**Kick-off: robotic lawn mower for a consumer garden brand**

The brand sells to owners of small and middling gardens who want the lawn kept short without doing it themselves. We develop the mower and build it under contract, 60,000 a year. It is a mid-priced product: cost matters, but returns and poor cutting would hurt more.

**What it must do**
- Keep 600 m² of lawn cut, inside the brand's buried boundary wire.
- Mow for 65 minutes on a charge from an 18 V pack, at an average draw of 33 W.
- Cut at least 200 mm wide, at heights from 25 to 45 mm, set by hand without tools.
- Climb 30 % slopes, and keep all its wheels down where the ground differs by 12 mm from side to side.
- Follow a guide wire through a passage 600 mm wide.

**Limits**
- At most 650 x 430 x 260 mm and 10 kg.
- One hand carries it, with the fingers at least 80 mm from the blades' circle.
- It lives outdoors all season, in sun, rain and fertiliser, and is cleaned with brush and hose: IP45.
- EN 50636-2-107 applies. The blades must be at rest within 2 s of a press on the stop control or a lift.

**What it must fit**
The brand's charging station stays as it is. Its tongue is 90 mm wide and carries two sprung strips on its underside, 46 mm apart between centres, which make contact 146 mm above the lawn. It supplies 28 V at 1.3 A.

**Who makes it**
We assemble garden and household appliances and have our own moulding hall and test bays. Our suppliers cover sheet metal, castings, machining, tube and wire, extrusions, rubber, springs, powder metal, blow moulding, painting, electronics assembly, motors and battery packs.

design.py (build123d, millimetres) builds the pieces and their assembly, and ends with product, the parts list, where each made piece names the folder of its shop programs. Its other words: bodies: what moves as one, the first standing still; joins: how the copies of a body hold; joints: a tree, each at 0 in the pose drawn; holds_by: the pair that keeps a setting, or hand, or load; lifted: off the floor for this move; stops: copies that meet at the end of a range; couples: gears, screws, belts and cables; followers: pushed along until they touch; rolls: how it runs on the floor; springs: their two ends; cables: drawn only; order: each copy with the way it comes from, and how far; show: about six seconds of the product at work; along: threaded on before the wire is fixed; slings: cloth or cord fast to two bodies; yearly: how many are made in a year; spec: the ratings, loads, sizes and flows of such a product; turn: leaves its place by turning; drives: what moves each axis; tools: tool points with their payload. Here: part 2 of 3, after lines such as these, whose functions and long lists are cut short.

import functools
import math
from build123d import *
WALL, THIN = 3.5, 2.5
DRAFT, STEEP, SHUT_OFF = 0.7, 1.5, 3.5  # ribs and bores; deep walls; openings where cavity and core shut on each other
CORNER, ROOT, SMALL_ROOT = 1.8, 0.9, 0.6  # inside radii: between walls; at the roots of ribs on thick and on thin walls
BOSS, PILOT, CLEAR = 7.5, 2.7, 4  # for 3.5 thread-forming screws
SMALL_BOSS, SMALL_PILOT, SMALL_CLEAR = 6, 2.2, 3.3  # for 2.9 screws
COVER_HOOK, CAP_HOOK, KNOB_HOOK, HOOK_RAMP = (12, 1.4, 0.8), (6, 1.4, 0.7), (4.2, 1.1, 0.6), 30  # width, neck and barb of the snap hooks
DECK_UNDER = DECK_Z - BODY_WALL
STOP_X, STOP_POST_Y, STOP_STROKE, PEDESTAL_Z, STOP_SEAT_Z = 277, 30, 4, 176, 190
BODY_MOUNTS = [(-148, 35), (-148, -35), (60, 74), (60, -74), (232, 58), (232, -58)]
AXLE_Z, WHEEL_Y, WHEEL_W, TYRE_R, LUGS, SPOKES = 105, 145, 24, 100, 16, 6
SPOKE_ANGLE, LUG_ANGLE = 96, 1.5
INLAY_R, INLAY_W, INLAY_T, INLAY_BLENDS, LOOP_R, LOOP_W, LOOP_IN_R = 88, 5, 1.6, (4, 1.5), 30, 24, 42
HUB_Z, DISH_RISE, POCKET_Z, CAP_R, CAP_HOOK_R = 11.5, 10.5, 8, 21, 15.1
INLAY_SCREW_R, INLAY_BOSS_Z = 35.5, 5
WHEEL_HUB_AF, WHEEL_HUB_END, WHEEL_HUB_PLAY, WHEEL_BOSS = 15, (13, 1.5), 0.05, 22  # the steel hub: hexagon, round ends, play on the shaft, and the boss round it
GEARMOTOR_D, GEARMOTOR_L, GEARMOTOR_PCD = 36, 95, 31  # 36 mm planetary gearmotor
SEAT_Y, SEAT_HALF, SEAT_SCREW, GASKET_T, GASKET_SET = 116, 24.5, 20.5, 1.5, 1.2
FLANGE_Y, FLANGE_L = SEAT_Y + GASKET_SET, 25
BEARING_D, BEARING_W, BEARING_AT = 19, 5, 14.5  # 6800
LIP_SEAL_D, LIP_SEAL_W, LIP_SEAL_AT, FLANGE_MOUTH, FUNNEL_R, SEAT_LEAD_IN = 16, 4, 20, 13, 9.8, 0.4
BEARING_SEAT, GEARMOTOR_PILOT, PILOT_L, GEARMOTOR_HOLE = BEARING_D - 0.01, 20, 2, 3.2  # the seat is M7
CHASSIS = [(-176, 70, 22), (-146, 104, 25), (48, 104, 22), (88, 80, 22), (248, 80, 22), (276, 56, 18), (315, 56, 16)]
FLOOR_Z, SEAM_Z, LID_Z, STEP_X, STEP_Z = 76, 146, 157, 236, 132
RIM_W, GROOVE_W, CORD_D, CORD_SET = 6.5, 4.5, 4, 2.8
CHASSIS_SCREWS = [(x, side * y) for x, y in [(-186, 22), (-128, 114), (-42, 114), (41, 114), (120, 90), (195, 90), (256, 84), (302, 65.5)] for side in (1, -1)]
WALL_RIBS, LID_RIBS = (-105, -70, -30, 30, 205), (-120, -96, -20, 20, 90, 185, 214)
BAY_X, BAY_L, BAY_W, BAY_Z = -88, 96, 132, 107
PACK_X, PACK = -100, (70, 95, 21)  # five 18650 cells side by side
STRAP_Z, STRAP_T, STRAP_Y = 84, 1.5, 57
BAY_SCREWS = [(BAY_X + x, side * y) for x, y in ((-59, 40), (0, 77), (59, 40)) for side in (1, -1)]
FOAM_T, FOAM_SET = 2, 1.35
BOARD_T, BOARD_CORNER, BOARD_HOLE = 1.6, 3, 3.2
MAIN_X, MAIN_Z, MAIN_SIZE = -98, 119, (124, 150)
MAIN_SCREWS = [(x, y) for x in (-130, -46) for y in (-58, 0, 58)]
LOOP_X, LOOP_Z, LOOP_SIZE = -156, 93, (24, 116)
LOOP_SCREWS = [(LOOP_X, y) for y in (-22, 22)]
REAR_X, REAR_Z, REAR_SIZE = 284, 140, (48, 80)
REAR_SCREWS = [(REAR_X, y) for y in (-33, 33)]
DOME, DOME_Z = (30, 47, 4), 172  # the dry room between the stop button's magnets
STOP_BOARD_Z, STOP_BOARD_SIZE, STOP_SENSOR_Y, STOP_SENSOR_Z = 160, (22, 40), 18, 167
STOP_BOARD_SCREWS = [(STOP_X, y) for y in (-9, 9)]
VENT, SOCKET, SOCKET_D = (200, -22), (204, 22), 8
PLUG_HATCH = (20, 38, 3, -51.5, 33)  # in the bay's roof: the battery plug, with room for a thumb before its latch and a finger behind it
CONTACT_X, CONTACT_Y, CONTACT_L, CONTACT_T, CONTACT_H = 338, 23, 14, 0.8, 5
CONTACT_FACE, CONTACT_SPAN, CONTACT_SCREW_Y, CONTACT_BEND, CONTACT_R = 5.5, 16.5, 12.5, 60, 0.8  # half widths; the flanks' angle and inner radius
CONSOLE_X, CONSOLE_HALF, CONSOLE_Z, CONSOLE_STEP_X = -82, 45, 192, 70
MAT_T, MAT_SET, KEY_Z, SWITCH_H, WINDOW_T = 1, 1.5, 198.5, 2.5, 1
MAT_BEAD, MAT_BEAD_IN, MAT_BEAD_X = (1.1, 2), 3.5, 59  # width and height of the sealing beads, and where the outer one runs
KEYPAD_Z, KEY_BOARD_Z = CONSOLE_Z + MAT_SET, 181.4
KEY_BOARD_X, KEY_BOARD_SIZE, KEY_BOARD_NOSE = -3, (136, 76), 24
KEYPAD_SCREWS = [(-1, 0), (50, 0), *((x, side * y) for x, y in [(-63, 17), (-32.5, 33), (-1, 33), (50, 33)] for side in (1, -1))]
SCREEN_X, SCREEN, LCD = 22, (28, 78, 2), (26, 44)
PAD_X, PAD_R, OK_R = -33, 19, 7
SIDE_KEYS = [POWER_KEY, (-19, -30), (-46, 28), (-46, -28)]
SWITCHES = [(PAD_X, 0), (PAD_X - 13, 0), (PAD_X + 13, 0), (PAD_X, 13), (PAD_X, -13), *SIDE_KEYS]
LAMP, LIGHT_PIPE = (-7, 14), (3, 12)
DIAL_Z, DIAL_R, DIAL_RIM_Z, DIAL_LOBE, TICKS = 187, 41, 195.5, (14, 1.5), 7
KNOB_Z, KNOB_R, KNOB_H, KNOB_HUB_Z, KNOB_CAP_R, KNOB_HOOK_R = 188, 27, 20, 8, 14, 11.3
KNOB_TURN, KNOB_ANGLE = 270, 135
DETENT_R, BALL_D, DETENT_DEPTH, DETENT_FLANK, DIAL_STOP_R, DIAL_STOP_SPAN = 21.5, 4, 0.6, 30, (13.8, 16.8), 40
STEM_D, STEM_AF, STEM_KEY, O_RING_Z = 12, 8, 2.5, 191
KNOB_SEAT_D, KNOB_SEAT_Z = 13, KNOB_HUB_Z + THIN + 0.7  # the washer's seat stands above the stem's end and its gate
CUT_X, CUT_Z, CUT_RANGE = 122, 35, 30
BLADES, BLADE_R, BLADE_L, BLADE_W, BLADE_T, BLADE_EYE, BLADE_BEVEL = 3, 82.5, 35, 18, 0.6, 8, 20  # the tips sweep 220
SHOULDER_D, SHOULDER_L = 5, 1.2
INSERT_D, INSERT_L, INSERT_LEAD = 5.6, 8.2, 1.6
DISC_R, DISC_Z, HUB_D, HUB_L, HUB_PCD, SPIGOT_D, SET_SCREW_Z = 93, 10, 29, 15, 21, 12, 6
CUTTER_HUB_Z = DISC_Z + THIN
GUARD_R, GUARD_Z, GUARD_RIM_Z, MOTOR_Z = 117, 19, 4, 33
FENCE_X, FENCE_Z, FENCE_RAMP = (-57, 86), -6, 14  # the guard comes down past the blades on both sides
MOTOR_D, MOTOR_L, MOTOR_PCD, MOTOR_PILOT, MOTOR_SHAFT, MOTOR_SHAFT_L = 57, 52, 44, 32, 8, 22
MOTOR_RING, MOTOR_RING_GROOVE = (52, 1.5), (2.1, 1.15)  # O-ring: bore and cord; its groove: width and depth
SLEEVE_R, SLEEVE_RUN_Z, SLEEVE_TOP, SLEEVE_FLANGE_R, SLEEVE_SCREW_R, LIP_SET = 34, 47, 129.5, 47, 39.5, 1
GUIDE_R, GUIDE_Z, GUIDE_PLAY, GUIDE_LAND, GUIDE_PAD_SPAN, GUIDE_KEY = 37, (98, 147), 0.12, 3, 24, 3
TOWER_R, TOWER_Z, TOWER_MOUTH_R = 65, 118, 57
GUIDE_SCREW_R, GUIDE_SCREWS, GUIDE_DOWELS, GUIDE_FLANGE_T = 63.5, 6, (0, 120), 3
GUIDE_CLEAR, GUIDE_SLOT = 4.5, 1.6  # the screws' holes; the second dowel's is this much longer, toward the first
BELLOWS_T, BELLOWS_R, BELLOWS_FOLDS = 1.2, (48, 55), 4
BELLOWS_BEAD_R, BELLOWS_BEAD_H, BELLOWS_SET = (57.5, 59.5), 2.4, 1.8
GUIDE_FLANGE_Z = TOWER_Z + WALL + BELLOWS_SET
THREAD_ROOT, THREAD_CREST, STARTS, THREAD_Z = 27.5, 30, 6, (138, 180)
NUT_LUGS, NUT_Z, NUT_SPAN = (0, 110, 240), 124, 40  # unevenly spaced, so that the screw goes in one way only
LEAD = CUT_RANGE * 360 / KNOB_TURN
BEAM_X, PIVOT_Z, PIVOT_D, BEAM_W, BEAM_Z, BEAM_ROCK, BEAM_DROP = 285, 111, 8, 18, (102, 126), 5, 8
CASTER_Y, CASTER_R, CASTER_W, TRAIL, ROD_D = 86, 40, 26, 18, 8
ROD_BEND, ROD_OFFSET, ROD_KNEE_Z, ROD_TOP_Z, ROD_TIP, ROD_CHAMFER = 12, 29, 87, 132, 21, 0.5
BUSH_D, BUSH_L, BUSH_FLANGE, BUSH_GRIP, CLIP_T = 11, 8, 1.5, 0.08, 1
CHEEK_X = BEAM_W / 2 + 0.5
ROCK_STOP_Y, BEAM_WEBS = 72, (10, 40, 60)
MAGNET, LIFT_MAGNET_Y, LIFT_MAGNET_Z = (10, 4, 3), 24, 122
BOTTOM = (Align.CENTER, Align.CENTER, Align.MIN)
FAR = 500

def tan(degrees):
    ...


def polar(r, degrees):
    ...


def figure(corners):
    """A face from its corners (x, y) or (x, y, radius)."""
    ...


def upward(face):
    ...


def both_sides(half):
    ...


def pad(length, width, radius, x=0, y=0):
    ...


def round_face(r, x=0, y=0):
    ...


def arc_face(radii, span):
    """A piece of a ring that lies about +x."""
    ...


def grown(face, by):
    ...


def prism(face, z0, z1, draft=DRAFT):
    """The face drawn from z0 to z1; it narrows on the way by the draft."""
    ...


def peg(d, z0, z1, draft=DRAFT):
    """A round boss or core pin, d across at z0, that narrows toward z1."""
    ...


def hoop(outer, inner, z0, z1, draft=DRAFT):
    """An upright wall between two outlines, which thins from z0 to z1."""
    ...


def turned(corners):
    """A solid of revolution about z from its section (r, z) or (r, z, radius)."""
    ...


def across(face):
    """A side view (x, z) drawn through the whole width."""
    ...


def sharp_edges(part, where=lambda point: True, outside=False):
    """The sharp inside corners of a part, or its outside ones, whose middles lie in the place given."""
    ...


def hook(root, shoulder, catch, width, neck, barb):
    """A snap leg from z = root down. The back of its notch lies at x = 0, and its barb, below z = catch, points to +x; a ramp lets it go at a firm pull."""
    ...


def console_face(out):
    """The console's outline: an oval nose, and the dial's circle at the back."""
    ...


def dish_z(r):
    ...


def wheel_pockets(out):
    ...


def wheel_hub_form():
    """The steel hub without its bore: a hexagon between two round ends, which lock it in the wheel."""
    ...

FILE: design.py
def make_drive_wheel():
    seat = INLAY_R + 0.4
    outside = [(0, 0), (TYRE_R, 0), (TYRE_R - 0.4, WHEEL_W - 1.5, 2), (TYRE_R - 6, WHEEL_W, 4), (seat + 0.1, WHEEL_W), (seat, dish_z(seat)), (LOOP_R, HUB_Z), (0, HUB_Z)]
    inside = [(0, -1), (TYRE_R - WALL, -1), (TYRE_R - WALL - 0.4, WHEEL_W - 4, 1), (TYRE_R - 7, WHEEL_W - 3.3, 1), (seat, dish_z(seat) - WALL + 0.6), (LOOP_R, HUB_Z - WALL), (0, HUB_Z - WALL)]
    lug = Solid.make_loft([Wire.make_polygon([(TYRE_R - 2, -w, z), (r, -w + 1.2, z), (r, w - 1.2, z), (TYRE_R - 2, w, z)]) for z, r, w in ((0, AXLE_Z, 2.6), (WHEEL_W - 3.8, AXLE_Z - 0.3, 2.3), (WHEEL_W - 3, TYRE_R - 1, 2.1))], ruled=True)
    with BuildPart() as wheel:
        add(turned(outside))
        add(wheel_pockets(0), mode=Mode.SUBTRACT)
        add(turned(inside).cut(*wheel_pockets(WALL)), mode=Mode.SUBTRACT)
        # hub, ribs and fastenings
        add(peg(WHEEL_BOSS, HUB_Z - 1, 0))
        fillet(sharp_edges(wheel.part, lambda p: p.Z < dish_z(seat) - 1), CORNER)  # the inlay's seat stays square
        with PolarLocations(0, SPOKES):
            add(prism(pad(TYRE_R - 2 - LOOP_IN_R, 2.7, 0, (TYRE_R - 2 + LOOP_IN_R) / 2), WHEEL_W, 1.5) & (Pos(0, 0, -1) * turned(outside)))
        fillet(sharp_edges(wheel.part, lambda p: p.Z < dish_z(seat) - 1), ROOT)
        with PolarLocations(0, SPOKES, 180 / SPOKES):
            add(prism(pad(24, 2.2, 0, 19), HUB_Z - 1, POCKET_Z - WALL + 1))
        with PolarLocations(0, LUGS, LUG_ANGLE):  # the tread
            add(lug)
        add(wheel_hub_form(), mode=Mode.SUBTRACT)
        with PolarLocations(CAP_HOOK_R, 2):
            add(prism(pad(2.8, 7, 0, -1.3), HUB_Z + 1, HUB_Z - WALL - 0.5, 0), mode=Mode.SUBTRACT)
        with PolarLocations(INLAY_SCREW_R, SPOKES // 2):
            add(peg(SMALL_BOSS + 4.4, HUB_Z - 1, INLAY_BOSS_Z - THIN))
            add(peg(SMALL_BOSS + 0.4, HUB_Z + 3, INLAY_BOSS_Z), mode=Mode.SUBTRACT)
            add(peg(SMALL_CLEAR, 0, HUB_Z, 0), mode=Mode.SUBTRACT)
    return wheel.part


def make_wheel_inlay():
    with BuildSketch() as pattern:
        Circle(INLAY_R)
        Circle(INLAY_R - INLAY_W, mode=Mode.SUBTRACT)
        with PolarLocations(0, SPOKES):
            add(figure([(LOOP_R + 0.1, -LOOP_W / 2, LOOP_W / 2 - 0.5), (INLAY_R - 3, -LOOP_W / 2), (INLAY_R - 3, LOOP_W / 2), (LOOP_R + 0.1, LOOP_W / 2, LOOP_W / 2 - 0.5)]))
        half = LOOP_W / 2 - INLAY_W
        with Locations(*[Rot(0, 0, 360 * k / SPOKES) for k in range(SPOKES) if k != SPOKES // 2]):  # one loop is filled
            add(figure([(LOOP_IN_R, -half, half - 0.5), (INLAY_R + 2, -half), (INLAY_R + 2, half), (LOOP_IN_R, half, half - 0.5)]), mode=Mode.SUBTRACT)
        for radius, blend in zip((INLAY_R - INLAY_W, INLAY_R), INLAY_BLENDS):  # where band and loops meet
            fillet([v for v in pattern.vertices() if abs(math.hypot(v.X, v.Y) - radius) < 0.01 and abs(v.Y) > 1], blend)
    sheet = turned([(LOOP_R - 5, dish_z(LOOP_R - 5)), (TYRE_R, dish_z(TYRE_R)), (TYRE_R, dish_z(TYRE_R) + INLAY_T), (LOOP_R - 5, dish_z(LOOP_R - 5) + INLAY_T)])
    with BuildPart() as inlay:
        extrude(pattern.sketch, amount=WHEEL_W + 2)
        add(sheet, mode=Mode.INTERSECT)
        with PolarLocations(INLAY_SCREW_R, SPOKES // 2):
            add(peg(SMALL_BOSS, dish_z(INLAY_SCREW_R) + 0.8, INLAY_BOSS_Z))
            add(peg(SMALL_PILOT + 0.1, INLAY_BOSS_Z - 0.1, dish_z(INLAY_SCREW_R) + 0.1), mode=Mode.SUBTRACT)
    return inlay.part


def make_hub_cap():
    top = WHEEL_W - 0.5
    with BuildPart() as hub_cap:
        add(turned([(0, top), (15.5, top - 0.4, 4), (CAP_R, HUB_Z + 1), (CAP_R + 0.1, HUB_Z), (CAP_R - 1.9, HUB_Z), (14.3, top - 2.3, 2), (0, top - 2)]))
        with PolarLocations(CAP_HOOK_R, 2):
            add(hook(top - 3.2, HUB_Z, HUB_Z - WALL - 0.1, *CAP_HOOK))
    return hub_cap.part


# ---- Chassis: a sealed box of two halves


@functools.cache
def chassis_plan(out):
    return grown(figure(both_sides(CHASSIS)), out)


def tub(depth):
    """The lower chassis as one solid, depth under its outside."""
    with BuildPart() as form:
        add(prism(chassis_plan(-depth), SEAM_Z + depth / 100, FLOOR_Z + depth, STEEP))
        add(across(figure([(STEP_X - depth, 50), (STEP_X + 2.5 - depth, STEP_Z + depth, 3 + depth), (400, STEP_Z + depth), (400, 50)])), mode=Mode.SUBTRACT)
        with Locations((CUT_X, 0)):
            add(turned([(0, FLOOR_Z - 1), (TOWER_R + 1.2 + depth, FLOOR_Z - 1), (TOWER_R + depth, TOWER_Z + depth, 1), (0, TOWER_Z + depth)]), mode=Mode.SUBTRACT)
        fillet(sharp_edges(form.part, lambda p: p.Z < SEAM_Z - 1, outside=True), CORNER + WALL - depth)
        bay = prism(pad(BAY_L + 2 * depth, BAY_W + 2 * depth, 6 + depth, BAY_X), FLOOR_Z - 1, BAY_Z + depth, STEEP)
        add(bay.fillet(CORNER + depth / 2, bay.faces().sort_by(Axis.Z)[-1].edges()), mode=Mode.SUBTRACT)
        if depth == WALL:  # outside, the bay's mouth stays square for its gasket
            fillet(sharp_edges(form.part, lambda p: p.Z < SEAM_Z - 1, outside=True), CORNER)
    return form.part


def side_planes(y):
    """The planes across the drive axle at y on the right and on the left; their z points outward."""
    return [Plane((0, side * y, AXLE_Z), x_dir=(1, 0, 0), z_dir=(0, side, 0)) for side in (1, -1)]


SEAT_SCREWS = [(i * SEAT_SCREW, j * SEAT_SCREW) for i in (1, -1) for j in (1, -1)]
MOTOR_HOLE_R, COLLAR_R = GEARMOTOR_D / 2 + 1, GEARMOTOR_D / 2 + 4.5


def motor_seat():
    """A collar and four tied bosses that stand out of the chassis side; z = 0 is the gasket's face."""
    root = CHASSIS[1][1] - 2.5 - SEAT_Y
    with BuildPart() as seat:
        add(peg(2 * COLLAR_R + 0.4, root, 0))
        with Locations(*SEAT_SCREWS):
            add(peg(BOSS + 0.3, root, GASKET_SET))
        with PolarLocations(0, 4, 45):
            add(prism(pad(6, 2.4, 0, COLLAR_R + 1.5), root, -1))
    return seat.part


def rock_stop_z():
    """Where the beam's back meets the stops under the chassis."""
    a = math.radians(BEAM_ROCK)
    return PIVOT_Z + (BEAM_Z[1] - PIVOT_Z) / math.cos(a) + (ROCK_STOP_Y - 0.15) * math.tan(a)


def motor_holes():
    return [plane * peg(2 * MOTOR_HOLE_R + 0.5, 0.1, -18) for plane in side_planes(SEAT_Y)]


def guide_screws():
    return [polar(GUIDE_SCREW_R, 360 * (k + 0.5) / GUIDE_SCREWS) for k in range(GUIDE_SCREWS)]


def guide_dowels():
    return [polar(GUIDE_SCREW_R, angle) for angle in GUIDE_DOWELS]


def make_lower_chassis():
    inner_floor, groove_z = FLOOR_Z + WALL, SEAM_Z - CORD_D
    posts = ((MAIN_SCREWS, BAY_Z + WALL, MAIN_Z, 8.7), (LOOP_SCREWS, inner_floor, LOOP_Z, 12), (REAR_SCREWS, STEP_Z + WALL, REAR_Z, 6.9))
    with BuildPart() as chassis:
        add(tub(0))
        with BuildSketch(Plane.XY.offset(groove_z - 4)):
            add(chassis_plan(-1))
        with BuildSketch(Plane.XY.offset(groove_z - 2.2)):
            add(chassis_plan(RIM_W - 0.15))
        with BuildSketch(Plane.XY.offset(SEAM_Z)):
            add(chassis_plan(RIM_W))
        loft(ruled=True)
        fillet(sharp_edges(chassis.part), CORNER)
        with Locations(*CHASSIS_SCREWS):
            add(peg(BOSS + 1, SEAM_Z, SEAM_Z - 11))
        with Locations(*side_planes(SEAT_Y)):
            add(motor_seat())
        for side in (1, -1):  # ears that stop the caster beam, close to each caster
            ear = pad(14, 24, 3.5, BEAM_X, side * (ROCK_STOP_Y - 12))
            add(hoop(ear, grown(ear, -2.8), SEAM_Z, rock_stop_z()))
        add(tub(WALL), mode=Mode.SUBTRACT)
        add(hoop(chassis_plan(GROOVE_W + 0.1), chassis_plan(-0.1), SEAM_Z + 1, groove_z, 1.2), mode=Mode.SUBTRACT)
        # the battery bay
        for y in (STRAP_Y, -STRAP_Y):
            with Locations((PACK_X, y)):
                add(peg(BOSS + 0.5, BAY_Z + 1, STRAP_Z))
            with Locations((PACK_X - 22, math.copysign(PACK[1] / 2 + 4.3, y)), (PACK_X + 22, math.copysign(PACK[1] / 2 + 4.3, y))):
                add(prism(pad(2.2, 8, 0), BAY_Z + 1, STRAP_Z + 8))
        with Locations((PACK_X + PACK[0] / 2 + 1.4, 0)):
            add(prism(pad(2.2, 36, 0), BAY_Z + 1, STRAP_Z + 8))
        # posts for three boards
        for spots, floor, top, _ in posts:
            with Locations(*spots):
                add(peg(SMALL_BOSS + 0.3, floor - 1, top))
        # cheeks for the caster beam
        for side in (1, -1):
            cheek = figure([(-24, STEP_Z + 1), (-8.5, PIVOT_Z - 9, 7), (8.5, PIVOT_Z - 9, 7), (24, STEP_Z + 1)])
            blank = prism(pad(3.8, 60, 0, BEAM_X + side * (CHEEK_X + 1.6)), STEP_Z + 1, PIVOT_Z - 10, 0.6)
            add(blank & (Plane.YZ * Solid.extrude(cheek, (0, 0, FAR))))
        # ribs
        for x in WALL_RIBS:
            add((prism(pad(2.9, 2 * CHASSIS[1][1], 0, x), inner_floor - 1, SEAM_Z - 12, 0.55) & tub(1)) - prism(chassis_plan(-12), SEAM_Z, inner_floor + 9, 3))
        for y in (84, -84):
            add(prism(pad(170, 2.2, 0, -52, y), inner_floor - 1, inner_floor + 4) - [Pos(*spot) * peg(14, 70, 100, 0) for spot in BAY_SCREWS])
        for y in (25, -25):
            add(prism(pad(84, 2.2, 0, 214, y), inner_floor - 1, inner_floor + 7) & tub(1))
        # bosses for the battery cover
        with Locations(*BAY_SCREWS):
            add(peg(BOSS + 0.3, inner_floor - 1, FLOOR_Z + 13.5))
        fillet(sharp_edges(chassis.part), ROOT)
        # the tower's mouth, and seats, bosses and dowels for the guide drum; the bellows' bead lies close to them
        with Locations((CUT_X, 0)):
            add(peg(2 * TOWER_MOUTH_R, TOWER_Z + WALL + 0.1, TOWER_Z - 0.1), mode=Mode.SUBTRACT)
            with Locations(*guide_screws()):
                add(peg(BOSS, TOWER_Z + 1, GUIDE_FLANGE_Z - 13))
                add(peg(BOSS - 0.5, TOWER_Z + 1, GUIDE_FLANGE_Z))
                add(peg(PILOT + 0.1, GUIDE_FLANGE_Z + 0.1, GUIDE_FLANGE_Z - 11), mode=Mode.SUBTRACT)
            with Locations(*guide_dowels()):
                add(turned([(0, TOWER_Z + 1), (CLEAR / 2 - 0.02, TOWER_Z + 1), (CLEAR / 2 - 0.1, GUIDE_FLANGE_Z + GUIDE_FLANGE_T), (1.2, GUIDE_FLANGE_Z + GUIDE_FLANGE_T + 1), (0, GUIDE_FLANGE_Z + GUIDE_FLANGE_T + 1)]))
        # openings, and the screws' pilot holes
        add(motor_holes(), mode=Mode.SUBTRACT)
        add(prism(pad(*PLUG_HATCH), BAY_Z - CORNER - 1, BAY_Z + WALL + 1), mode=Mode.SUBTRACT)
        with Locations(Plane((BEAM_X, 0, PIVOT_Z), z_dir=(1, 0, 0))):
            add(peg(PIVOT_D - 0.05, -20, 20, 0), mode=Mode.SUBTRACT)
        with Locations(*CHASSIS_SCREWS):
            add(peg(PILOT + 0.1, SEAM_Z + 0.1, SEAM_Z - 11.1), mode=Mode.SUBTRACT)
        with Locations(*side_planes(SEAT_Y)):
            with Locations(*SEAT_SCREWS):
                add(peg(PILOT + 0.1, GASKET_SET + 0.1, GASKET_SET - 13.5), mode=Mode.SUBTRACT)
        with Locations((PACK_X, STRAP_Y), (PACK_X, -STRAP_Y)):
            add(peg(PILOT + 0.1, STRAP_Z - 0.1, BAY_Z - 0.5, 0.55), mode=Mode.SUBTRACT)
        for spots, _, top, depth in posts:
            with Locations(*spots):
                add(peg(SMALL_PILOT + 0.1, top + 0.1, top - depth), mode=Mode.SUBTRACT)
        with Locations(*BAY_SCREWS):
            add(peg(PILOT + 0.1, FLOOR_Z - 0.1, FLOOR_Z + 11), mode=Mode.SUBTRACT)
    return chassis.part


def lid_form(depth):
    """The upper chassis as one solid, depth under its outside."""
    with BuildPart() as form:
        add(prism(chassis_plan(-depth), SEAM_Z - depth, LID_Z - depth, STEEP))
        fillet(form.faces().sort_by(Axis.Z)[-1].edges(), CORNER + WALL - depth)
        add(prism(console_face(0.9 - depth), LID_Z - depth - 1, CONSOLE_Z - depth, STEEP))
        wall = min(depth, THIN)
        add(prism(grown(pad(*DOME, STOP_X), -wall), LID_Z - WALL - 1, DOME_Z - wall, STEEP))
        fillet(sharp_edges(form.part), CORNER + depth / 2)
        add(across(figure([(CONSOLE_STEP_X - depth, 220), (CONSOLE_STEP_X + 1 - depth, DIAL_Z - depth), (FAR, DIAL_Z - depth), (FAR, 220)])), mode=Mode.SUBTRACT)
    return form.part


def dial_angles():
    return [KNOB_ANGLE + KNOB_TURN * (k / (TICKS - 1) - 0.5) for k in range(TICKS)]


BALL_Z = DIAL_Z - DETENT_DEPTH + BALL_D / 2


def detent_seat():
    """A shallow cone, which the ball climbs at about 0.2 N m on the knob."""
    tip = BALL_Z - BALL_D / 2 / math.cos(math.radians(DETENT_FLANK))
    return turned([(0, tip), ((DIAL_Z + 0.1 - tip) / tan(DETENT_FLANK), DIAL_Z + 0.1), (0, DIAL_Z + 0.1)])


def make_upper_chassis():
    with BuildPart() as lid:
        add(lid_form(0))
        add(prism(chassis_plan(RIM_W), SEAM_Z, SEAM_Z + WALL, STEEP))
        fillet(sharp_edges(lid.part, lambda p: p.Z < LID_Z), CORNER)
        with Locations(*CHASSIS_SCREWS):
            add(peg(BOSS + 1.5, SEAM_Z, SEAM_Z + WALL))
        add(lid_form(WALL), mode=Mode.SUBTRACT)
        with Locations(*BODY_MOUNTS):
            add(peg(BOSS + 1.5, LID_Z - 1, DECK_UNDER))
            add(peg(BOSS, LID_Z - 1, DECK_UNDER - 13))
        with Locations(*STOP_BOARD_SCREWS):
            add(peg(SMALL_BOSS + 0.3, DOME_Z - 1, STOP_BOARD_Z + BOARD_T))
        with Locations((STOP_X + 5, 48), (STOP_X + 5, -48)):  # they prop the stop button's pedestal
            add(prism(pad(14, 2.6, 0), LID_Z - 1, DECK_UNDER))
        for x in LID_RIBS:
            add((prism(pad(2.4, 2 * CHASSIS[1][1], 0, x), LID_Z - 1, SEAM_Z + 1) & lid_form(1)) - prism(console_face(-1), SEAM_Z, LID_Z, 0))
        with Locations(*KEYPAD_SCREWS):
            add(peg(SMALL_BOSS + 4.6, CONSOLE_Z - 1, KEY_BOARD_Z + BOARD_T))
        # the dial: rim with its drain, the stem's bearing and the stop
        with Locations((CUT_X, 0)):
            add(turned([(DIAL_R - 1, DIAL_Z - 1), (DIAL_R + 3.2, DIAL_Z - 1), (DIAL_R + 3, DIAL_RIM_Z, 1), (DIAL_R, DIAL_RIM_Z, 1)]))
            wide, deep = DIAL_LOBE
            with Locations(*[polar(DIAL_R + deep - wide / 2, dial_angles()[end]) for end in (0, -1)]):  # a lobe marks each end of the scale
                add(peg(wide, DIAL_RIM_Z + 1, DIAL_Z, 3), mode=Mode.SUBTRACT)
            add(Rot(0, 0, KNOB_ANGLE + 180) * prism(pad(8, 4, 0, DIAL_R + 1.5), DIAL_RIM_Z + 1, DIAL_Z, 3), mode=Mode.SUBTRACT)
            add(peg(STEM_D + 5.2, DIAL_Z - 1, KNOB_Z + KNOB_HUB_Z))
            add(Rot(0, 0, KNOB_ANGLE) * prism(arc_face(DIAL_STOP_R, DIAL_STOP_SPAN), DIAL_Z - 1, DIAL_Z + 4))
        fillet(sharp_edges(lid.part, lambda p: p.Z > SEAM_Z + WALL / 2), ROOT)
        add(hoop(chassis_plan(GROOVE_W - 0.9), chassis_plan(0.9), SEAM_Z + 0.5, SEAM_Z - CORD_D + CORD_SET, 5))  # presses the seal
        # holes
        with Locations(*BODY_MOUNTS):
            add(peg(PILOT + 0.1, DECK_UNDER + 0.1, DECK_UNDER - 11), mode=Mode.SUBTRACT)
        with Locations(*STOP_BOARD_SCREWS):
            add(peg(SMALL_PILOT + 0.1, STOP_BOARD_Z + BOARD_T - 0.1, DOME_Z - 1.8), mode=Mode.SUBTRACT)
        with BuildSketch(Plane.XY.offset(SEAM_Z - 1)):
            with Locations(*CHASSIS_SCREWS):
                Circle(CLEAR / 2)
        extrude(amount=WALL + 2, mode=Mode.SUBTRACT)
        with BuildSketch(Plane.XY.offset(LID_Z - WALL - 1)):
            with Locations(VENT):
                Circle(3)
            with Locations(SOCKET):
                Circle(SOCKET_D / 2 + 0.1)
        extrude(amount=WALL + 2, mode=Mode.SUBTRACT)
        # under the keypad
        with Locations(*KEYPAD_SCREWS):
            add(peg(SMALL_BOSS + 0.6, CONSOLE_Z + 0.1, KEY_BOARD_Z + BOARD_T + 2), mode=Mode.SUBTRACT)
            add(peg(SMALL_CLEAR, KEY_BOARD_Z, CONSOLE_Z, 0), mode=Mode.SUBTRACT)
        with BuildSketch(Plane.XY.offset(CONSOLE_Z - WALL - 0.5)):
            add(pad(LCD[0] + 1, LCD[1] + 1, 1, SCREEN_X))
            with Locations(*SWITCHES):
                Circle(3.5)
            with Locations(LAMP):
                Circle(LIGHT_PIPE[0] / 2 + 0.2)
        extrude(amount=WALL + 1, mode=Mode.SUBTRACT)
        # in the dial: the stem's bore with a lead-in for the O-ring, ticks and detent seats
        with Locations((CUT_X, 0)):
            add(peg(STEM_D + 0.45, DIAL_Z - WALL - 0.1, KNOB_Z + KNOB_HUB_Z + 0.1, 0.55), mode=Mode.SUBTRACT)
            add(peg(STEM_D + 1.6, DIAL_Z - WALL - 0.1, DIAL_Z - WALL + 1.8, 20), mode=Mode.SUBTRACT)
            with Locations(*[Rot(0, 0, a) for a in dial_angles()]):
                add(prism(pad(6, 1.2, 0, DIAL_R - 7), DIAL_Z + 0.5, DIAL_Z - 0.5, 5), mode=Mode.SUBTRACT)
                add(Pos(DETENT_R, 0) * detent_seat(), mode=Mode.SUBTRACT)
    return lid.part


def make_chassis_seal():
    """Foam cord, laid in the groove."""
    path = chassis_plan(GROOVE_W / 2).outer_wire()
    with BuildPart() as seal:
        with BuildSketch(Plane(path @ 0, z_dir=path % 0)):
            Circle(CORD_D / 2)
        sweep(path=path)
    return seal.part


def flange_form():
    """The motor flange's plate and hub as one solid."""
    top = BEARING_D / 2 + 1.9
    root = top + (FLANGE_L - WALL) * tan(1.1)
    return prism(pad(2 * SEAT_HALF + 3, 2 * SEAT_HALF + 3, 5.5), 0, WALL, 3).fuse(turned([(0, 1), (root + 2, 1), (root + 2, WALL), (root, WALL, 0.8), (top, FLANGE_L, 0.5), (0, FLANGE_L)]))


def make_motor_flange():
    """One bearing, close to the wheel, helps the gearbox's own. The bore narrows from the motor's pilot to its seat, and leads it in."""
    bore, pilot, seal, shoulder, lip = BEARING_SEAT / 2, GEARMOTOR_PILOT / 2 + 0.025, LIP_SEAL_D / 2, BEARING_AT + BEARING_W, LIP_SEAL_AT + LIP_SEAL_W
    seats = [
        (0, 0), (pilot + SEAT_LEAD_IN, 0), (pilot, SEAT_LEAD_IN), (pilot, PILOT_L + 0.5), (FUNNEL_R, PILOT_L + 0.5), (bore, BEARING_AT), (bore, shoulder),
        (seal + SEAT_LEAD_IN, shoulder), (seal, shoulder + SEAT_LEAD_IN), (seal, lip), (FLANGE_MOUTH / 2, lip), (FLANGE_MOUTH / 2, FLANGE_L), (0, FLANGE_L),
    ]
    with BuildPart() as flange:
        add(flange_form())
        add(turned(seats), mode=Mode.SUBTRACT)
        with BuildSketch():
            with Locations(*SEAT_SCREWS):
                Circle(CLEAR / 2)
            with PolarLocations(GEARMOTOR_PCD / 2, 4):
                Circle(GEARMOTOR_HOLE / 2)
        extrude(amount=WALL, mode=Mode.SUBTRACT)
    return flange.part


MOTOR_GASKET = (2 * COLLAR_R + 3, GEARMOTOR_D + 0.4)


def make_motor_gasket():
    with BuildPart() as gasket:
        with BuildSketch():
            Circle(MOTOR_GASKET[0] / 2)
            Circle(MOTOR_GASKET[1] / 2, mode=Mode.SUBTRACT)
        extrude(amount=GASKET_T)
    return gasket.part


def make_battery_cover():
    """z = 0 is the chassis floor's underside."""
    top = -FOAM_SET
    with BuildPart() as cover:
        add(prism(pad(BAY_L + 32, BAY_W + 36, 14), top, top - THIN, STEEP))
        add(hoop(pad(BAY_L - 1.6, BAY_W - 1.6, 5), pad(BAY_L - 5.6, BAY_W - 5.6, 3), top - 0.5, 5))
        fillet(sharp_edges(cover.part), SMALL_ROOT)
        with Locations(*[(x - BAY_X, y) for x, y in BAY_SCREWS]):
            add(peg(BOSS + 0.5, top - 0.5, 0))
            add(peg(CLEAR, top - THIN - 1, 1, 0), mode=Mode.SUBTRACT)
    return cover.part


BAY_GASKET = ((BAY_L + 12, BAY_W + 12, 12), (BAY_L, BAY_W, 6))


def make_battery_gasket():
    with BuildPart() as gasket:
        with BuildSketch():
            RectangleRounded(*BAY_GASKET[0])
            RectangleRounded(*BAY_GASKET[1], mode=Mode.SUBTRACT)
        extrude(amount=FOAM_T)
    return gasket.part


PAD_SIZE, PAD_T = (30, 60, 3), 3


def make_battery_pad():
    with BuildPart() as foam:
        with BuildSketch():
            RectangleRounded(*PAD_SIZE)
        extrude(amount=PAD_T)
    return foam.part


STRAP_SIZE = (16, 2 * STRAP_Y + 13)


def make_battery_strap():
    with BuildPart() as strap:
        with BuildSketch():
            Rectangle(*STRAP_SIZE)
            with Locations((0, STRAP_Y), (0, -STRAP_Y)):
                Circle(CLEAR / 2, mode=Mode.SUBTRACT)
        extrude(amount=STRAP_T)
    return strap.part

def make_charging_contact():
    """A stiff plate that stands above its own screws; the station's strips are the sprung side."""
    rise, r = CONTACT_H - CONTACT_T, CONTACT_R
    root, shift = CONTACT_FACE + rise / tan(CONTACT_BEND), CONTACT_T * tan(CONTACT_BEND / 2)
    half = [(CONTACT_FACE + shift, CONTACT_H, r + CONTACT_T), (root + shift, CONTACT_T, r), (CONTACT_SPAN, CONTACT_T), (CONTACT_SPAN, 0), (root, 0, r + CONTACT_T), (CONTACT_FACE, rise, r)]
    with BuildPart() as contact:
        with BuildSketch(Plane.YZ):
            add(figure([*half, *((-y, *rest) for y, *rest in reversed(half))]))
        extrude(amount=CONTACT_L / 2, both=True)
        with Locations((0, CONTACT_SCREW_Y), (0, -CONTACT_SCREW_Y)):
            Cylinder(SMALL_CLEAR / 2, 2, mode=Mode.SUBTRACT)
    return contact.part


# ---- Circuit boards, bare


def board(size, centre, screws, nose=BOARD_CORNER):
    with BuildPart() as laminate:
        with BuildSketch():
            add(figure(both_sides([(-size[0] / 2, size[1] / 2, nose), (size[0] / 2, size[1] / 2, BOARD_CORNER)])))
            with Locations(*[(x - centre, y) for x, y in screws]):
                Circle(BOARD_HOLE / 2, mode=Mode.SUBTRACT)
        extrude(amount=BOARD_T)
    return laminate.part


def make_main_board():
    return board(MAIN_SIZE, MAIN_X, MAIN_SCREWS)


def make_keypad_board():
    return board(KEY_BOARD_SIZE, KEY_BOARD_X, KEYPAD_SCREWS, KEY_BOARD_NOSE)


def make_loop_board():
    return board(LOOP_SIZE, LOOP_X, LOOP_SCREWS)


def make_rear_sensor_board():
    return board(REAR_SIZE, REAR_X, REAR_SCREWS)


def make_stop_sensor_board():
    return board(STOP_BOARD_SIZE, STOP_X, STOP_BOARD_SCREWS)


# ---- Keypad and height knob


def key_faces(out):
    """The round pad and the four keys beside it."""
    faces = [round_face(PAD_R + out, PAD_X)]
    for x, y in SIDE_KEYS:
        key = pad(20, 19, 0, x, y - math.copysign(1, y)) - round_face(PAD_R + 3.5, PAD_X)
        key = key.face().fillet_2d(2, key.vertices())
        faces.append(grown(upward(key), out))
    return faces


def keypad_face(out):
    face = (console_face(out) & pad(400, 200, 0, CONSOLE_STEP_X + 14 + out - 200)) - round_face(DIAL_R + 3.8 - out, CUT_X)
    return upward(face.face())


def make_keypad_panel():
    top = KEYPAD_Z + WALL
    with BuildPart() as panel:
        add(prism(keypad_face(0), KEYPAD_Z, top, 2))
        with Locations(*KEYPAD_SCREWS):
            add(peg(SMALL_BOSS, KEYPAD_Z + 0.5, KEY_BOARD_Z + BOARD_T + 2))
            add(peg(SMALL_PILOT + 0.1, KEY_BOARD_Z + BOARD_T + 1.9, KEYPAD_Z + 1), mode=Mode.SUBTRACT)
        openings = [*key_faces(0.3), pad(LCD[0] - 3, LCD[1] - 2, 1, SCREEN_X), round_face(LIGHT_PIPE[0] / 2 + 0.07, *LAMP)]
        add([prism(face, KEYPAD_Z - 0.1, top + 0.1) for face in openings], mode=Mode.SUBTRACT)
        add(prism(pad(SCREEN[0] + 0.4, SCREEN[1] + 0.4, SCREEN[2] + 0.2, SCREEN_X), top + 0.1, top - WINDOW_T), mode=Mode.SUBTRACT)
    return panel.part


def make_key_mat():
    """Keys and gasket in one; the round pad has the OK key in its middle. Only two beads are squeezed, and its holes grip the panel's bosses."""
    wide, high = MAT_BEAD
    outer_bead = grown(figure(both_sides([(CONSOLE_X, 22, 28), (CONSOLE_X + 26, CONSOLE_HALF, 40), (MAT_BEAD_X + MAT_BEAD_IN, CONSOLE_HALF, 10)])), -MAT_BEAD_IN)
    with BuildPart() as mat:
        with BuildSketch(Plane.XY.offset(CONSOLE_Z)):
            add(console_face(-1) & pad(400, 200, 0, CONSOLE_STEP_X - 201))
            add(pad(LCD[0] + 1, LCD[1] + 1, 1, SCREEN_X), mode=Mode.SUBTRACT)
            with Locations(*KEYPAD_SCREWS):
                Circle(SMALL_BOSS / 2 - 0.2, mode=Mode.SUBTRACT)
            with Locations(LAMP):
                Circle(LIGHT_PIPE[0] / 2 - 0.15, mode=Mode.SUBTRACT)
        extrude(amount=MAT_T)
        for face in (outer_bead, pad(LCD[0] + 6, LCD[1] + 6, 3.5, SCREEN_X)):
            add(hoop(face, grown(face, -wide), CONSOLE_Z + MAT_T - 0.2, CONSOLE_Z + high, 10))
        add([prism(face, CONSOLE_Z + 0.5, KEY_Z, 2) for face in key_faces(0)])
        add([prism(face, CONSOLE_Z - 0.5, CONSOLE_Z + 1.8, 10) for face in key_faces(-0.6)], mode=Mode.SUBTRACT)
        with Locations((PAD_X, 0)):
            add(hoop(round_face(OK_R + 1), round_face(OK_R), KEY_Z + 0.1, KEY_Z - 1, 5), mode=Mode.SUBTRACT)
        with Locations(*SWITCHES):  # plungers
            add(peg(4, CONSOLE_Z + 2.2, KEY_BOARD_Z + BOARD_T + SWITCH_H + 0.3, 2))
    return mat.part


def make_display_window():
    with BuildPart() as window:
        with BuildSketch():
            RectangleRounded(*SCREEN)
        extrude(amount=WINDOW_T)
    return window.part


def knob_form(depth):
    """The knob as one solid, depth under its skin; it points along +x."""
    with BuildPart() as form:
        add(turned([(0, -depth), (KNOB_R - depth, -depth), (KNOB_R - depth, 1.5 - depth * 0.7), (KNOB_R - 0.3 - depth, 5 - depth * 0.7, 1.5), (17.5 - depth, 9.5 - depth, 2), (KNOB_CAP_R + 1.8 - depth, KNOB_H - depth), (0, KNOB_H - depth)]))
        add(prism(pad(2 * (KNOB_R - 0.8 - depth), 12.6 - 2 * depth, 4.5 - depth), 1 - depth, KNOB_H - 1 - depth, 4))
    return form.part


def stem_section(play):
    """A square with one corner off, so that the knob goes on one way only."""
    half, key = STEM_AF / 2 + play, STEM_AF / 2 + play - STEM_KEY
    return figure([(half, half, 1), (-key, half), (-half, key), (-half, -half, 1), (half, -half, 1)])


def make_height_knob():
    well = KNOB_CAP_R - 1.6
    stop_span = 360 - KNOB_TURN - DIAL_STOP_SPAN + 1.5  # the draft takes the excess off
    with BuildPart() as knob:
        add(knob_form(0))
        fillet(sharp_edges(knob.part), SMALL_ROOT)
        add(knob_form(2), mode=Mode.SUBTRACT)
        # well, drive socket, detent tube and stop
        add(peg(2 * well + 4.2, KNOB_H - 1, KNOB_HUB_Z))
        add(peg(2 * well, KNOB_H + 0.1, KNOB_HUB_Z + THIN), mode=Mode.SUBTRACT)
        fillet(sharp_edges(knob.part, lambda p: math.hypot(p.X, p.Y) < well), SMALL_ROOT)
        add(peg(KNOB_SEAT_D, KNOB_HUB_Z + 1, KNOB_SEAT_Z))
        add(prism(stem_section(0.1), KNOB_HUB_Z - 1, KNOB_HUB_Z + 4, 0), mode=Mode.SUBTRACT)
        with PolarLocations(KNOB_HOOK_R, 2, 90):
            add(prism(pad(2.4, 5, 0, -1.1), KNOB_HUB_Z - 1, KNOB_HUB_Z + 4, 0), mode=Mode.SUBTRACT)
        add(prism(pad(14, 9.2, 3.5, DETENT_R + 3), KNOB_H, 0.2) & knob_form(0.7))
        with Locations((DETENT_R, 0)):
            add(peg(BALL_D + 3.4, 1, DIAL_Z + 0.4 - KNOB_Z))  # it reaches down past the ball's middle
            add(peg(BALL_D + 0.45, DIAL_Z - KNOB_Z, KNOB_H - 4, 0.55), mode=Mode.SUBTRACT)
        add((Rot(0, 0, 180) * prism(arc_face(DIAL_STOP_R, stop_span), KNOB_H, 0.5)) & knob_form(1))
    return knob.part


def make_knob_cap():
    face = round_face(KNOB_CAP_R) + pad(14, 7.4, 3, KNOB_CAP_R + 2)
    with BuildPart() as knob_cap:
        add(prism(upward(face.face()), KNOB_H, KNOB_H + 2, 8))
        with PolarLocations(KNOB_HOOK_R, 2, 90):
            add(hook(KNOB_H + 1, KNOB_HUB_Z + THIN + SMALL_ROOT, KNOB_HUB_Z - 0.1, *KNOB_HOOK))
    return knob_cap.part


# ---- Cutter and height adjuster

THREAD_ANGLE = -360 * (CUT_Z + NUT_Z - THREAD_Z[0]) / LEAD - KNOB_ANGLE  # from the knob's pointer to the first lug's groove


def make_height_screw():
    """A drum with a six-start, right-hand trapezoidal thread, a pair of starts for each lug; z is the mower's."""
    low, high = THREAD_Z
    a, b = (360 * half / LEAD for half in (2.3, 0.85))  # half the tooth, at its root and at its crest
    flanks = [Edge.make_three_point_arc(polar(THREAD_ROOT, way * a), polar((THREAD_ROOT + THREAD_CREST) / 2, way * (a + b) / 2), polar(THREAD_CREST, way * b)) for way in (-1, 1)]
    tooth = [flanks[0], Edge.make_three_point_arc(polar(THREAD_CREST, -b), (THREAD_CREST, 0), polar(THREAD_CREST, b)), flanks[1]]
    starts = [lug + way * 180 / STARTS for lug in NUT_LUGS for way in (-1, 1)]
    gaps = [Edge.make_three_point_arc(*(polar(THREAD_ROOT, angle) for angle in (p + a, (p + q) / 2, q - a))) for p, q in zip(starts, [*starts[1:], starts[0] + 360])]
    section = Face(Wire([*(e.rotate(Axis.Z, start) for start in starts for e in tooth), *gaps]))
    shoulder, groove, r = KNOB_Z + KNOB_HUB_Z, STEM_D / 2 - 1.5, STEM_D / 2
    with BuildPart() as screw:
        add(Pos(0, 0, low) * Rot(0, 0, THREAD_ANGLE) * Solid.extrude_linear_with_rotation(section, (0, 0, 0), (0, 0, high - low), 360 * (high - low) / LEAD))
        add(turned([(0, high - 1), (THREAD_ROOT - 0.3, high - 1), (THREAD_ROOT - 0.3, high + 0.5), (r + 3, DIAL_Z - WALL - 1.5), (r + 3, DIAL_Z - WALL - 0.3), (r, DIAL_Z - WALL - 0.3), (r, O_RING_Z - 1.4), (groove, O_RING_Z - 1.3), (groove, O_RING_Z + 1.3), (r, O_RING_Z + 1.4), (r, shoulder - 0.8), (r - 0.4, shoulder), (0, shoulder)]))
        add(prism(stem_section(0), shoulder - 1, shoulder + THIN))
        add(turned([(0, low - 1), (THREAD_ROOT - 1.4, low - 1), (THREAD_ROOT - 1.9, high - 1.8, 1), (3.6, DIAL_Z - WALL - 3.4, 1), (3.3, DIAL_Z), (0, DIAL_Z)]), mode=Mode.SUBTRACT)
        add(peg(PILOT + 0.1, shoulder + THIN + 0.1, DIAL_Z + 1.8), mode=Mode.SUBTRACT)
    return screw.part


def lead_slot():
    return prism(pad(20, 18, 0, 2 - SLEEVE_R), SLEEVE_TOP + 1, MOTOR_Z - 1, 3)


def lug_rooms():
    """What the sleeve's three lugs are trimmed to: their tips and ends lean."""
    room = prism(arc_face((THREAD_ROOT + 0.15, SLEEVE_R - 0.5), NUT_SPAN), SLEEVE_TOP + 1, NUT_Z - 8, SHUT_OFF)
    return [Rot(0, 0, angle) * room for angle in NUT_LUGS]


def make_lift_sleeve():
    """Carries the blade motor. Above its bosses it is a true cylinder with one key, and three lugs at its top run in the height screw."""
    foot, top_r = MOTOR_Z + LIP_SET, SLEEVE_R - THIN - (SLEEVE_TOP - MOTOR_Z) * tan(0.55)
    rise = LEAD * NUT_SPAN / 360
    section = Plane.XZ * figure(both_sides([(THREAD_ROOT + 0.3, 0.95), (THREAD_CREST + 1.3, 2.98)]))
    lug = Pos(0, 0, NUT_Z - rise / 2) * Solid.sweep(section, Edge.make_helix(LEAD, rise, THREAD_CREST), is_frenet=True)
    flange = [(SLEEVE_R - THIN, MOTOR_Z), (SLEEVE_FLANGE_R - 3.5, MOTOR_Z), (SLEEVE_FLANGE_R - 3.5, foot), (SLEEVE_FLANGE_R, foot), (SLEEVE_FLANGE_R, foot + THIN), (SLEEVE_R + 0.5, foot + THIN)]
    with BuildPart() as sleeve:
        add(turned([*flange, (SLEEVE_R + 0.3, SLEEVE_RUN_Z), (SLEEVE_R, SLEEVE_RUN_Z), (SLEEVE_R, SLEEVE_TOP - 0.8), (SLEEVE_R - 0.8, SLEEVE_TOP), (top_r, SLEEVE_TOP)]))
        add(prism(pad(4, GUIDE_KEY + 0.6, 0, SLEEVE_R + 0.8), foot + 1, SLEEVE_RUN_Z))
        with PolarLocations(SLEEVE_SCREW_R, 4, 22.5):
            add(peg(BOSS, foot + 1, SLEEVE_RUN_Z - 1))
        fillet(sharp_edges(sleeve.part, lambda p: foot + 1 < p.Z < SLEEVE_RUN_Z - 1), SMALL_ROOT)
        add([(Rot(0, 0, angle - NUT_SPAN / 2) * lug) & room for angle, room in zip(NUT_LUGS, lug_rooms())])
        add(prism(pad(3.4, GUIDE_KEY, 0, SLEEVE_R + 0.7), SLEEVE_RUN_Z - 1, SLEEVE_TOP - 1, 0))
        with PolarLocations(SLEEVE_SCREW_R, 4, 22.5):
            add(peg(PILOT + 0.1, MOTOR_Z - 0.1, MOTOR_Z + 11), mode=Mode.SUBTRACT)
        add(lead_slot(), mode=Mode.SUBTRACT)
    return sleeve.part


def pad_grooves():
    """The ways down the guide drum's bore to its four lower pads; their sides lean."""
    top, foot = GUIDE_Z[1] + 0.5, GUIDE_Z[0] + GUIDE_LAND
    groove = prism(arc_face((SLEEVE_R - 4, GUIDE_R + 5), GUIDE_PAD_SPAN + 11), top, foot, SHUT_OFF) & peg(2 * GUIDE_R + 2.4, top, foot)
    return [Rot(0, 0, 45 + 90 * k) * groove for k in range(4)]


def lead_notch():
    return prism(pad(10, 10, 0, -GUIDE_R), GUIDE_Z[1] + 1, GUIDE_FLANGE_Z + GUIDE_FLANGE_T + 0.5, 3)


def make_guide_drum():
    """It guides the sleeve by a lip at its top and four pads at its foot, and its flange presses the bellows' bead onto the tower; z is the mower's."""
    (low, high), land, under, over = GUIDE_Z, SLEEVE_R + GUIDE_PLAY, GUIDE_FLANGE_Z, GUIDE_FLANGE_Z + GUIDE_FLANGE_T
    wall, rim, (rib_in, rib_out) = GUIDE_R + 3.2, TOWER_R + WALL, BELLOWS_BEAD_R
    outside = [(wall - 0.3, low), (wall, under, CORNER), (rim, under), (rim, over), (rib_out, over, SMALL_ROOT), (rib_out - 0.2, over + 5), (rib_in + 0.2, over + 5), (rib_in, over, ROOT), (wall, over, CORNER), (wall - 0.25, high)]
    with BuildPart() as drum:
        add(turned([(GUIDE_R + 0.45, low), *outside, (land, high), (land, high - GUIDE_LAND + 0.6), (land + 0.6, high - GUIDE_LAND), (GUIDE_R, high - GUIDE_LAND, ROOT)]))
        with PolarLocations(0, GUIDE_SCREWS, 180 / GUIDE_SCREWS):
            add(prism(pad(rib_in - wall + 1.5, 2, 0, (rib_in + wall) / 2), over - 1, over + 4))
        fillet(sharp_edges(drum.part), SMALL_ROOT)
        add(pad_grooves(), mode=Mode.SUBTRACT)
        foot_pad = Plane.XZ * figure([(land + 0.6, low), (GUIDE_R + 1, low), (GUIDE_R + 1, low + GUIDE_LAND), (land, low + GUIDE_LAND), (land, low + 0.6)])
        with PolarLocations(0, 4, 45 - GUIDE_PAD_SPAN / 2):
            add(Solid.revolve(foot_pad, GUIDE_PAD_SPAN, Axis.Z))
        add(prism(pad(4, GUIDE_KEY + 2 * GUIDE_PLAY, 0, GUIDE_R - 2.2), high + 1, high - GUIDE_LAND - 1, 0), mode=Mode.SUBTRACT)
        add(lead_notch(), mode=Mode.SUBTRACT)
        with BuildSketch(Plane.XY.offset(under)):
            with Locations(*guide_screws()):
                Circle(GUIDE_CLEAR / 2)
            first, second = guide_dowels()  # a round hole locates the drum, and a slot clocks it
            with Locations(first):
                Circle(CLEAR / 2)
            with Locations(second):
                SlotOverall(CLEAR + GUIDE_SLOT, CLEAR, rotation=sum(GUIDE_DOWELS) / 2 + 90)
        extrude(amount=GUIDE_FLANGE_T, mode=Mode.SUBTRACT)
    return drum.part


def bellows_line():
    """The middle of the bellows' wall (r, z), halfway through its travel; z is the mower's."""
    lip, brim = CUT_Z + MOTOR_Z + BELLOWS_T / 2, GUIDE_FLANGE_Z - BELLOWS_SET / 2
    low, high = lip + 4.4, TOWER_Z - 4
    folds = [(BELLOWS_R[k % 2], low + (high - low) * k / (2 * BELLOWS_FOLDS - 1)) for k in range(2 * BELLOWS_FOLDS)]
    return [(SLEEVE_FLANGE_R - 3, lip), (BELLOWS_R[0], lip), *folds, (BELLOWS_R[1], brim), (sum(BELLOWS_BEAD_R) / 2, brim)]


def make_bellows():
    points, sides = [Vector(*p) for p in bellows_line()], ([], [])
    for k, point in enumerate(points):
        a, b = ((points[j + 1] - points[j]).normalized().rotate(Axis.Z, 90) for j in (max(k - 1, 0), min(k, len(points) - 2)))
        for side, way in zip(sides, (1, -1)):
            side.append(tuple(point + (a + b) * (way * BELLOWS_T / 2 / (1 + a.dot(b))))[:2])
    with BuildPart() as bellows:
        add(turned([*sides[0], *reversed(sides[1])]))
        add(Pos(0, 0, points[-1].Y) * turned(both_sides([(r, BELLOWS_BEAD_H / 2, 0.8) for r in BELLOWS_BEAD_R])))
    return bellows.part


def make_disc_guard():
    """The dome over the disc; its middle is the blade motor's seat."""
    top, seat, collar = GUARD_Z + THIN, MOTOR_Z - WALL, HUB_D / 2 + 1
    section = [(MOTOR_PILOT / 2 + 0.1, MOTOR_Z), (SLEEVE_FLANGE_R + 2.5, MOTOR_Z, 2), (55, top, 2), (GUARD_R - 9, top, 8), (GUARD_R - 0.1, 8, 4), (GUARD_R, GUARD_RIM_Z), (GUARD_R - THIN - 0.4, GUARD_RIM_Z), (GUARD_R - THIN - 0.5, 7.2), (GUARD_R - 10.5, GUARD_Z, 6), (53.3, GUARD_Z, 4), (SLEEVE_FLANGE_R + 1, seat, 1), (collar + 2.2, seat), (collar + 2, top), (collar, top), (collar + 0.15, MOTOR_Z - 2.2), (MOTOR_PILOT / 2 + 0.1, MOTOR_Z - 2.2)]
    with BuildPart() as guard:
        add(turned(section))
        (front, back), fence = FENCE_X, turned([(GUARD_R, GUARD_RIM_Z), (GUARD_R - 0.15, FENCE_Z), (GUARD_R - THIN - 0.25, FENCE_Z), (GUARD_R - THIN - 0.4, GUARD_RIM_Z)])
        add(fence & across(figure([(front - FENCE_RAMP, GUARD_RIM_Z), (front, FENCE_Z - 0.5), (back, FENCE_Z - 0.5), (back + FENCE_RAMP, GUARD_RIM_Z)])))
        ring, (wide, deep) = MOTOR_RING[0] / 2 - 0.2, MOTOR_RING_GROOVE
        add(hoop(round_face(ring + wide), round_face(ring), MOTOR_Z + 0.1, MOTOR_Z - deep, 2), mode=Mode.SUBTRACT)
        with PolarLocations(0, 8):
            add(prism(pad(48, 2, 0, 79), top - 1, top + 2.5, 2))
        with BuildSketch(Plane.XY.offset(seat)):
            with PolarLocations(MOTOR_PCD / 2, 4, 45):
                Circle(2.25)
            with PolarLocations(SLEEVE_SCREW_R, 4, 22.5):
                Circle(CLEAR / 2)
        extrude(amount=WALL, mode=Mode.SUBTRACT)
    return guard.part


def make_disc_hub():
    """z = 0 is the face that the disc lies on."""
    with BuildPart() as hub:
        with BuildSketch(Plane.XZ):
            add(figure([(MOTOR_SHAFT / 2, -THIN), (SPIGOT_D / 2 - 0.5, -THIN), (SPIGOT_D / 2, 0.5 - THIN), (SPIGOT_D / 2, 0), (HUB_D / 2 - 0.5, 0), (HUB_D / 2, 0.5), (HUB_D / 2, HUB_L - 0.5), (HUB_D / 2 - 0.5, HUB_L), (MOTOR_SHAFT / 2 + 0.5, HUB_L), (MOTOR_SHAFT / 2, HUB_L - 0.5)]))
        revolve(axis=Axis.Z)
        with PolarLocations(HUB_PCD / 2, 3, 60):
            Cylinder(2, HUB_L, align=BOTTOM, mode=Mode.SUBTRACT)
        with Locations(Plane.YZ.offset(0).shift_origin((0, 0, SET_SCREW_Z))):
            Cylinder(2, HUB_D, align=BOTTOM, mode=Mode.SUBTRACT)
    return hub.part


def make_blade_disc():
    under = SHOULDER_L + 1
    with BuildPart() as disc:
        add(turned([(SPIGOT_D / 2 + 0.1, DISC_Z), (38, DISC_Z, 30), (66, under, 30), (DISC_R, under, 1), (DISC_R - 0.05, under + 5), (DISC_R - 2.3, under + 5), (DISC_R - 2.5, under + THIN), (66.4, under + THIN, 27), (38.4, CUTTER_HUB_Z, 32), (SPIGOT_D / 2 + 0.1, CUTTER_HUB_Z)]))
        with PolarLocations(BLADE_R, BLADES):
            add(peg(13, under + 0.5, SHOULDER_L, 10))
            add(peg(INSERT_D + 5.4, under + 1, SHOULDER_L + INSERT_L + 2.5))
            with Locations((0, 9), (0, -9)):
                add(prism(pad(2, 10, 0), under + 1, under + 6))
            add(peg(INSERT_D - 0.05, SHOULDER_L - 0.1, SHOULDER_L + INSERT_L + 0.3, 0), mode=Mode.SUBTRACT)
        with PolarLocations(HUB_PCD / 2, 3, 60):
            add(peg(4.5, DISC_Z - 1, CUTTER_HUB_Z + 1, 0), mode=Mode.SUBTRACT)
    return disc.part


BLADE_HOLE, BLADE_CORNER = SHOULDER_D + 0.3, 4.5


def blade_outline():
    half, tip = BLADE_W / 2, BLADE_L - BLADE_EYE
    return both_sides([(-BLADE_EYE, half - BLADE_CORNER, 1), (-BLADE_EYE + BLADE_CORNER, half, 1), (tip, half, 0.5)])


def make_blade():
    run = BLADE_T / tan(BLADE_BEVEL)
    with BuildPart() as blade:
        with BuildSketch():
            add(figure(blade_outline()))
            Circle(BLADE_HOLE / 2, mode=Mode.SUBTRACT)
        extrude(amount=BLADE_T)
        with BuildSketch(Plane.YZ):
            for side in (1, -1):
                add(figure([(side * BLADE_W / 2, 0), (side * BLADE_W / 2, BLADE_T), (side * (BLADE_W / 2 - run), BLADE_T)]))
        extrude(amount=BLADE_L, both=True, mode=Mode.SUBTRACT)
    return blade.part


BLADE_SCREW_HEAD, BLADE_SCREW_L, BLADE_SCREW_SOCKET, BLADE_SCREW_RELIEF = (8.5, 2.6), 8.8, (3, 1.8), (3.1, 0.8)


def make_blade_screw():
    """An M4 shoulder screw; the blade lies on its head, at z = 0."""
    (head, high), (socket, deep), (neck, wide) = BLADE_SCREW_HEAD, BLADE_SCREW_SOCKET, BLADE_SCREW_RELIEF
    with BuildPart() as screw:
        add(turned([(0, -high), (head / 2 - 0.8, -high), (head / 2, 0.8 - high), (head / 2, 0), (SHOULDER_D / 2, 0), (SHOULDER_D / 2, SHOULDER_L), (neck / 2, SHOULDER_L), (neck / 2, SHOULDER_L + wide), (2, SHOULDER_L + wide), (2, BLADE_SCREW_L), (0, BLADE_SCREW_L)]))
        with BuildSketch(Plane.XY.offset(-high)):
            RegularPolygon(socket / 2, 6, major_radius=False)
        extrude(amount=deep, mode=Mode.SUBTRACT)
    return screw.part


# ---- Caster beam and casters


def pivot_slot():
    """It lets the beam drop when the mower is lifted."""
    r = PIVOT_D / 2 + 0.15
    return Plane.YZ * prism(pad(2 * r, 2 * r + BEAM_DROP, r - 0.1, 0, PIVOT_Z + BEAM_DROP / 2 + 0.15), -BEAM_W / 2 - 1, 50, 0)


def bush_seat(depth):
    """The radius of a bush's seat, this far into the beam."""
    return BUSH_D / 2 + ((BEAM_Z[1] - BEAM_Z[0]) / 2 - depth) * tan(DRAFT)


def make_caster_beam():
    low, top = BEAM_Z
    with BuildPart() as beam:
        add(prism(pad(BEAM_W + 0.3, 2 * CASTER_Y + BEAM_W, BEAM_W / 2 - 0.1), low, top))
        webs = [-CASTER_Y, *(-y for y in reversed(BEAM_WEBS)), *BEAM_WEBS, CASTER_Y]
        add([prism(pad(BEAM_W - 5.6, b - a - 2, 1, 0, (a + b) / 2), low - 0.1, top - 3) for a, b in zip(webs, webs[1:])], mode=Mode.SUBTRACT)
        with Locations((0, CASTER_Y), (0, -CASTER_Y)):
            add(peg(BUSH_D + 5.4, top - 1, low))
        with Locations((0, LIFT_MAGNET_Y), (0, -LIFT_MAGNET_Y)):
            add(peg(MAGNET[0] + 5, top - 1, LIFT_MAGNET_Z - 2))
            add(peg(SMALL_BOSS, LIFT_MAGNET_Z - 1, LIFT_MAGNET_Z - 8.6))
        fillet(sharp_edges(beam.part), SMALL_ROOT)
        with Locations((0, CASTER_Y), (0, -CASTER_Y)):
            add(turned([(0, low - 1), (bush_seat(-1), low - 1), (BUSH_D / 2, (low + top) / 2), (bush_seat(-1), top + 1), (0, top + 1)]), mode=Mode.SUBTRACT)
        add(pivot_slot(), mode=Mode.SUBTRACT)
        with Locations((0, LIFT_MAGNET_Y), (0, -LIFT_MAGNET_Y)):
            add(peg(MAGNET[0] + 0.4, top + 0.1, LIFT_MAGNET_Z), mode=Mode.SUBTRACT)
            add(peg(SMALL_PILOT + 0.1, LIFT_MAGNET_Z + 0.1, LIFT_MAGNET_Z - 7.2), mode=Mode.SUBTRACT)
    return beam.part


PIN_HEAD, PIN_GROOVE = (13, 2.6), (7, 0.95)
PIN_GRIP = 2 * (CHEEK_X + 3.3) + 0.3
PIN_L = PIN_GRIP + 3


def make_pivot_pin():
    """The head's underside is z = 0; the groove takes a DIN 6799 clip."""
    r, (head, high), (groove, wide) = PIVOT_D / 2, PIN_HEAD, PIN_GROOVE
    with BuildPart() as pin:
        add(turned([(0, high), (head / 2 - 0.5, high), (head / 2, high - 0.5), (head / 2, 0), (r, 0), (r, -PIN_GRIP), (groove / 2, -PIN_GRIP), (groove / 2, -PIN_GRIP - wide), (r, -PIN_GRIP - wide), (r, 0.6 - PIN_L), (r - 0.6, -PIN_L), (0, -PIN_L)]))
    return pin.part


def rod_corners():
    """Stem, knee, leg and axle of a caster; the swivel axis is z."""
    return [Vector(0, 0, ROD_TOP_Z), Vector(0, 0, ROD_KNEE_Z), Vector(0, ROD_OFFSET, ROD_KNEE_Z), Vector(TRAIL, ROD_OFFSET, CASTER_R), Vector(TRAIL, -ROD_TIP, CASTER_R)]


def make_caster_rod():
    with BuildPart() as rod:
        with BuildLine() as path:
            FilletPolyline(*rod_corners(), radius=ROD_BEND)
        with BuildSketch(Plane.XY.offset(ROD_TOP_Z)):
            Circle(ROD_D / 2)
        sweep(path=path.line)
        chamfer([face.edge() for face in rod.faces().filter_by(GeomType.PLANE)], ROD_CHAMFER)
    return rod.part


def make_caster_bush():
    bore, (root, tip) = ROD_D / 2 + 0.15, (bush_seat(depth) + BUSH_GRIP / 2 for depth in (0, BUSH_L - 0.4))
    with BuildPart() as bush:
        add(turned([(bore + 0.3, -BUSH_FLANGE), (7.5, -BUSH_FLANGE), (7.5, 0), (root, 0), (tip, BUSH_L - 0.4), (BUSH_D / 2 - 0.3, BUSH_L), (bore - 0.02, BUSH_L), (bore + 0.07, 0.3 - BUSH_FLANGE)]))
    return bush.part


CASTER_HUB = CASTER_W / 2 + 2


def make_caster_wheel():
    half, bore, web = CASTER_W / 2, ROD_D / 2 + 0.1, WALL / 2
    side = [(bore + 0.15, CASTER_HUB), (bore + 2.9, CASTER_HUB), (bore + 3.1, web, 1), (CASTER_R - WALL - 0.2, web, 1), (CASTER_R - WALL, half), (CASTER_R - 1, half, 0.6), (CASTER_R - 0.2, half - 5, 12)]
    with BuildPart() as wheel:
        add(turned(both_sides([(bore, 0), *side, (CASTER_R, 0)])))
        with PolarLocations(0, 6):
            for way in (1, -1):
                add(prism(pad(CASTER_R - 8, 2.2, 0, CASTER_R / 2 + 2), way, way * (half - 4)))
    return wheel.part



STOP_SPRING = dict(wire=0.9, outer=13.4, active_coils=4, free_length=23, fitted_length=STOP_SEAT_Z - PEDESTAL_Z)
DETENT_SPRING = dict(wire=0.5, outer=3.8, active_coils=14, free_length=20, fitted_length=round(KNOB_Z + KNOB_H - 4 - BALL_Z - 1.45, 2))


def tube(outer, inner, length):
    with BuildPart() as plain:
        Cylinder(outer / 2, length, align=BOTTOM)
        if inner:
            Cylinder(inner / 2, length, align=BOTTOM, mode=Mode.SUBTRACT)
    return plain.part


def make_stop_spring():
    return tube(STOP_SPRING["outer"], STOP_SPRING["outer"] - 2 * STOP_SPRING["wire"], STOP_SPRING["fitted_length"])
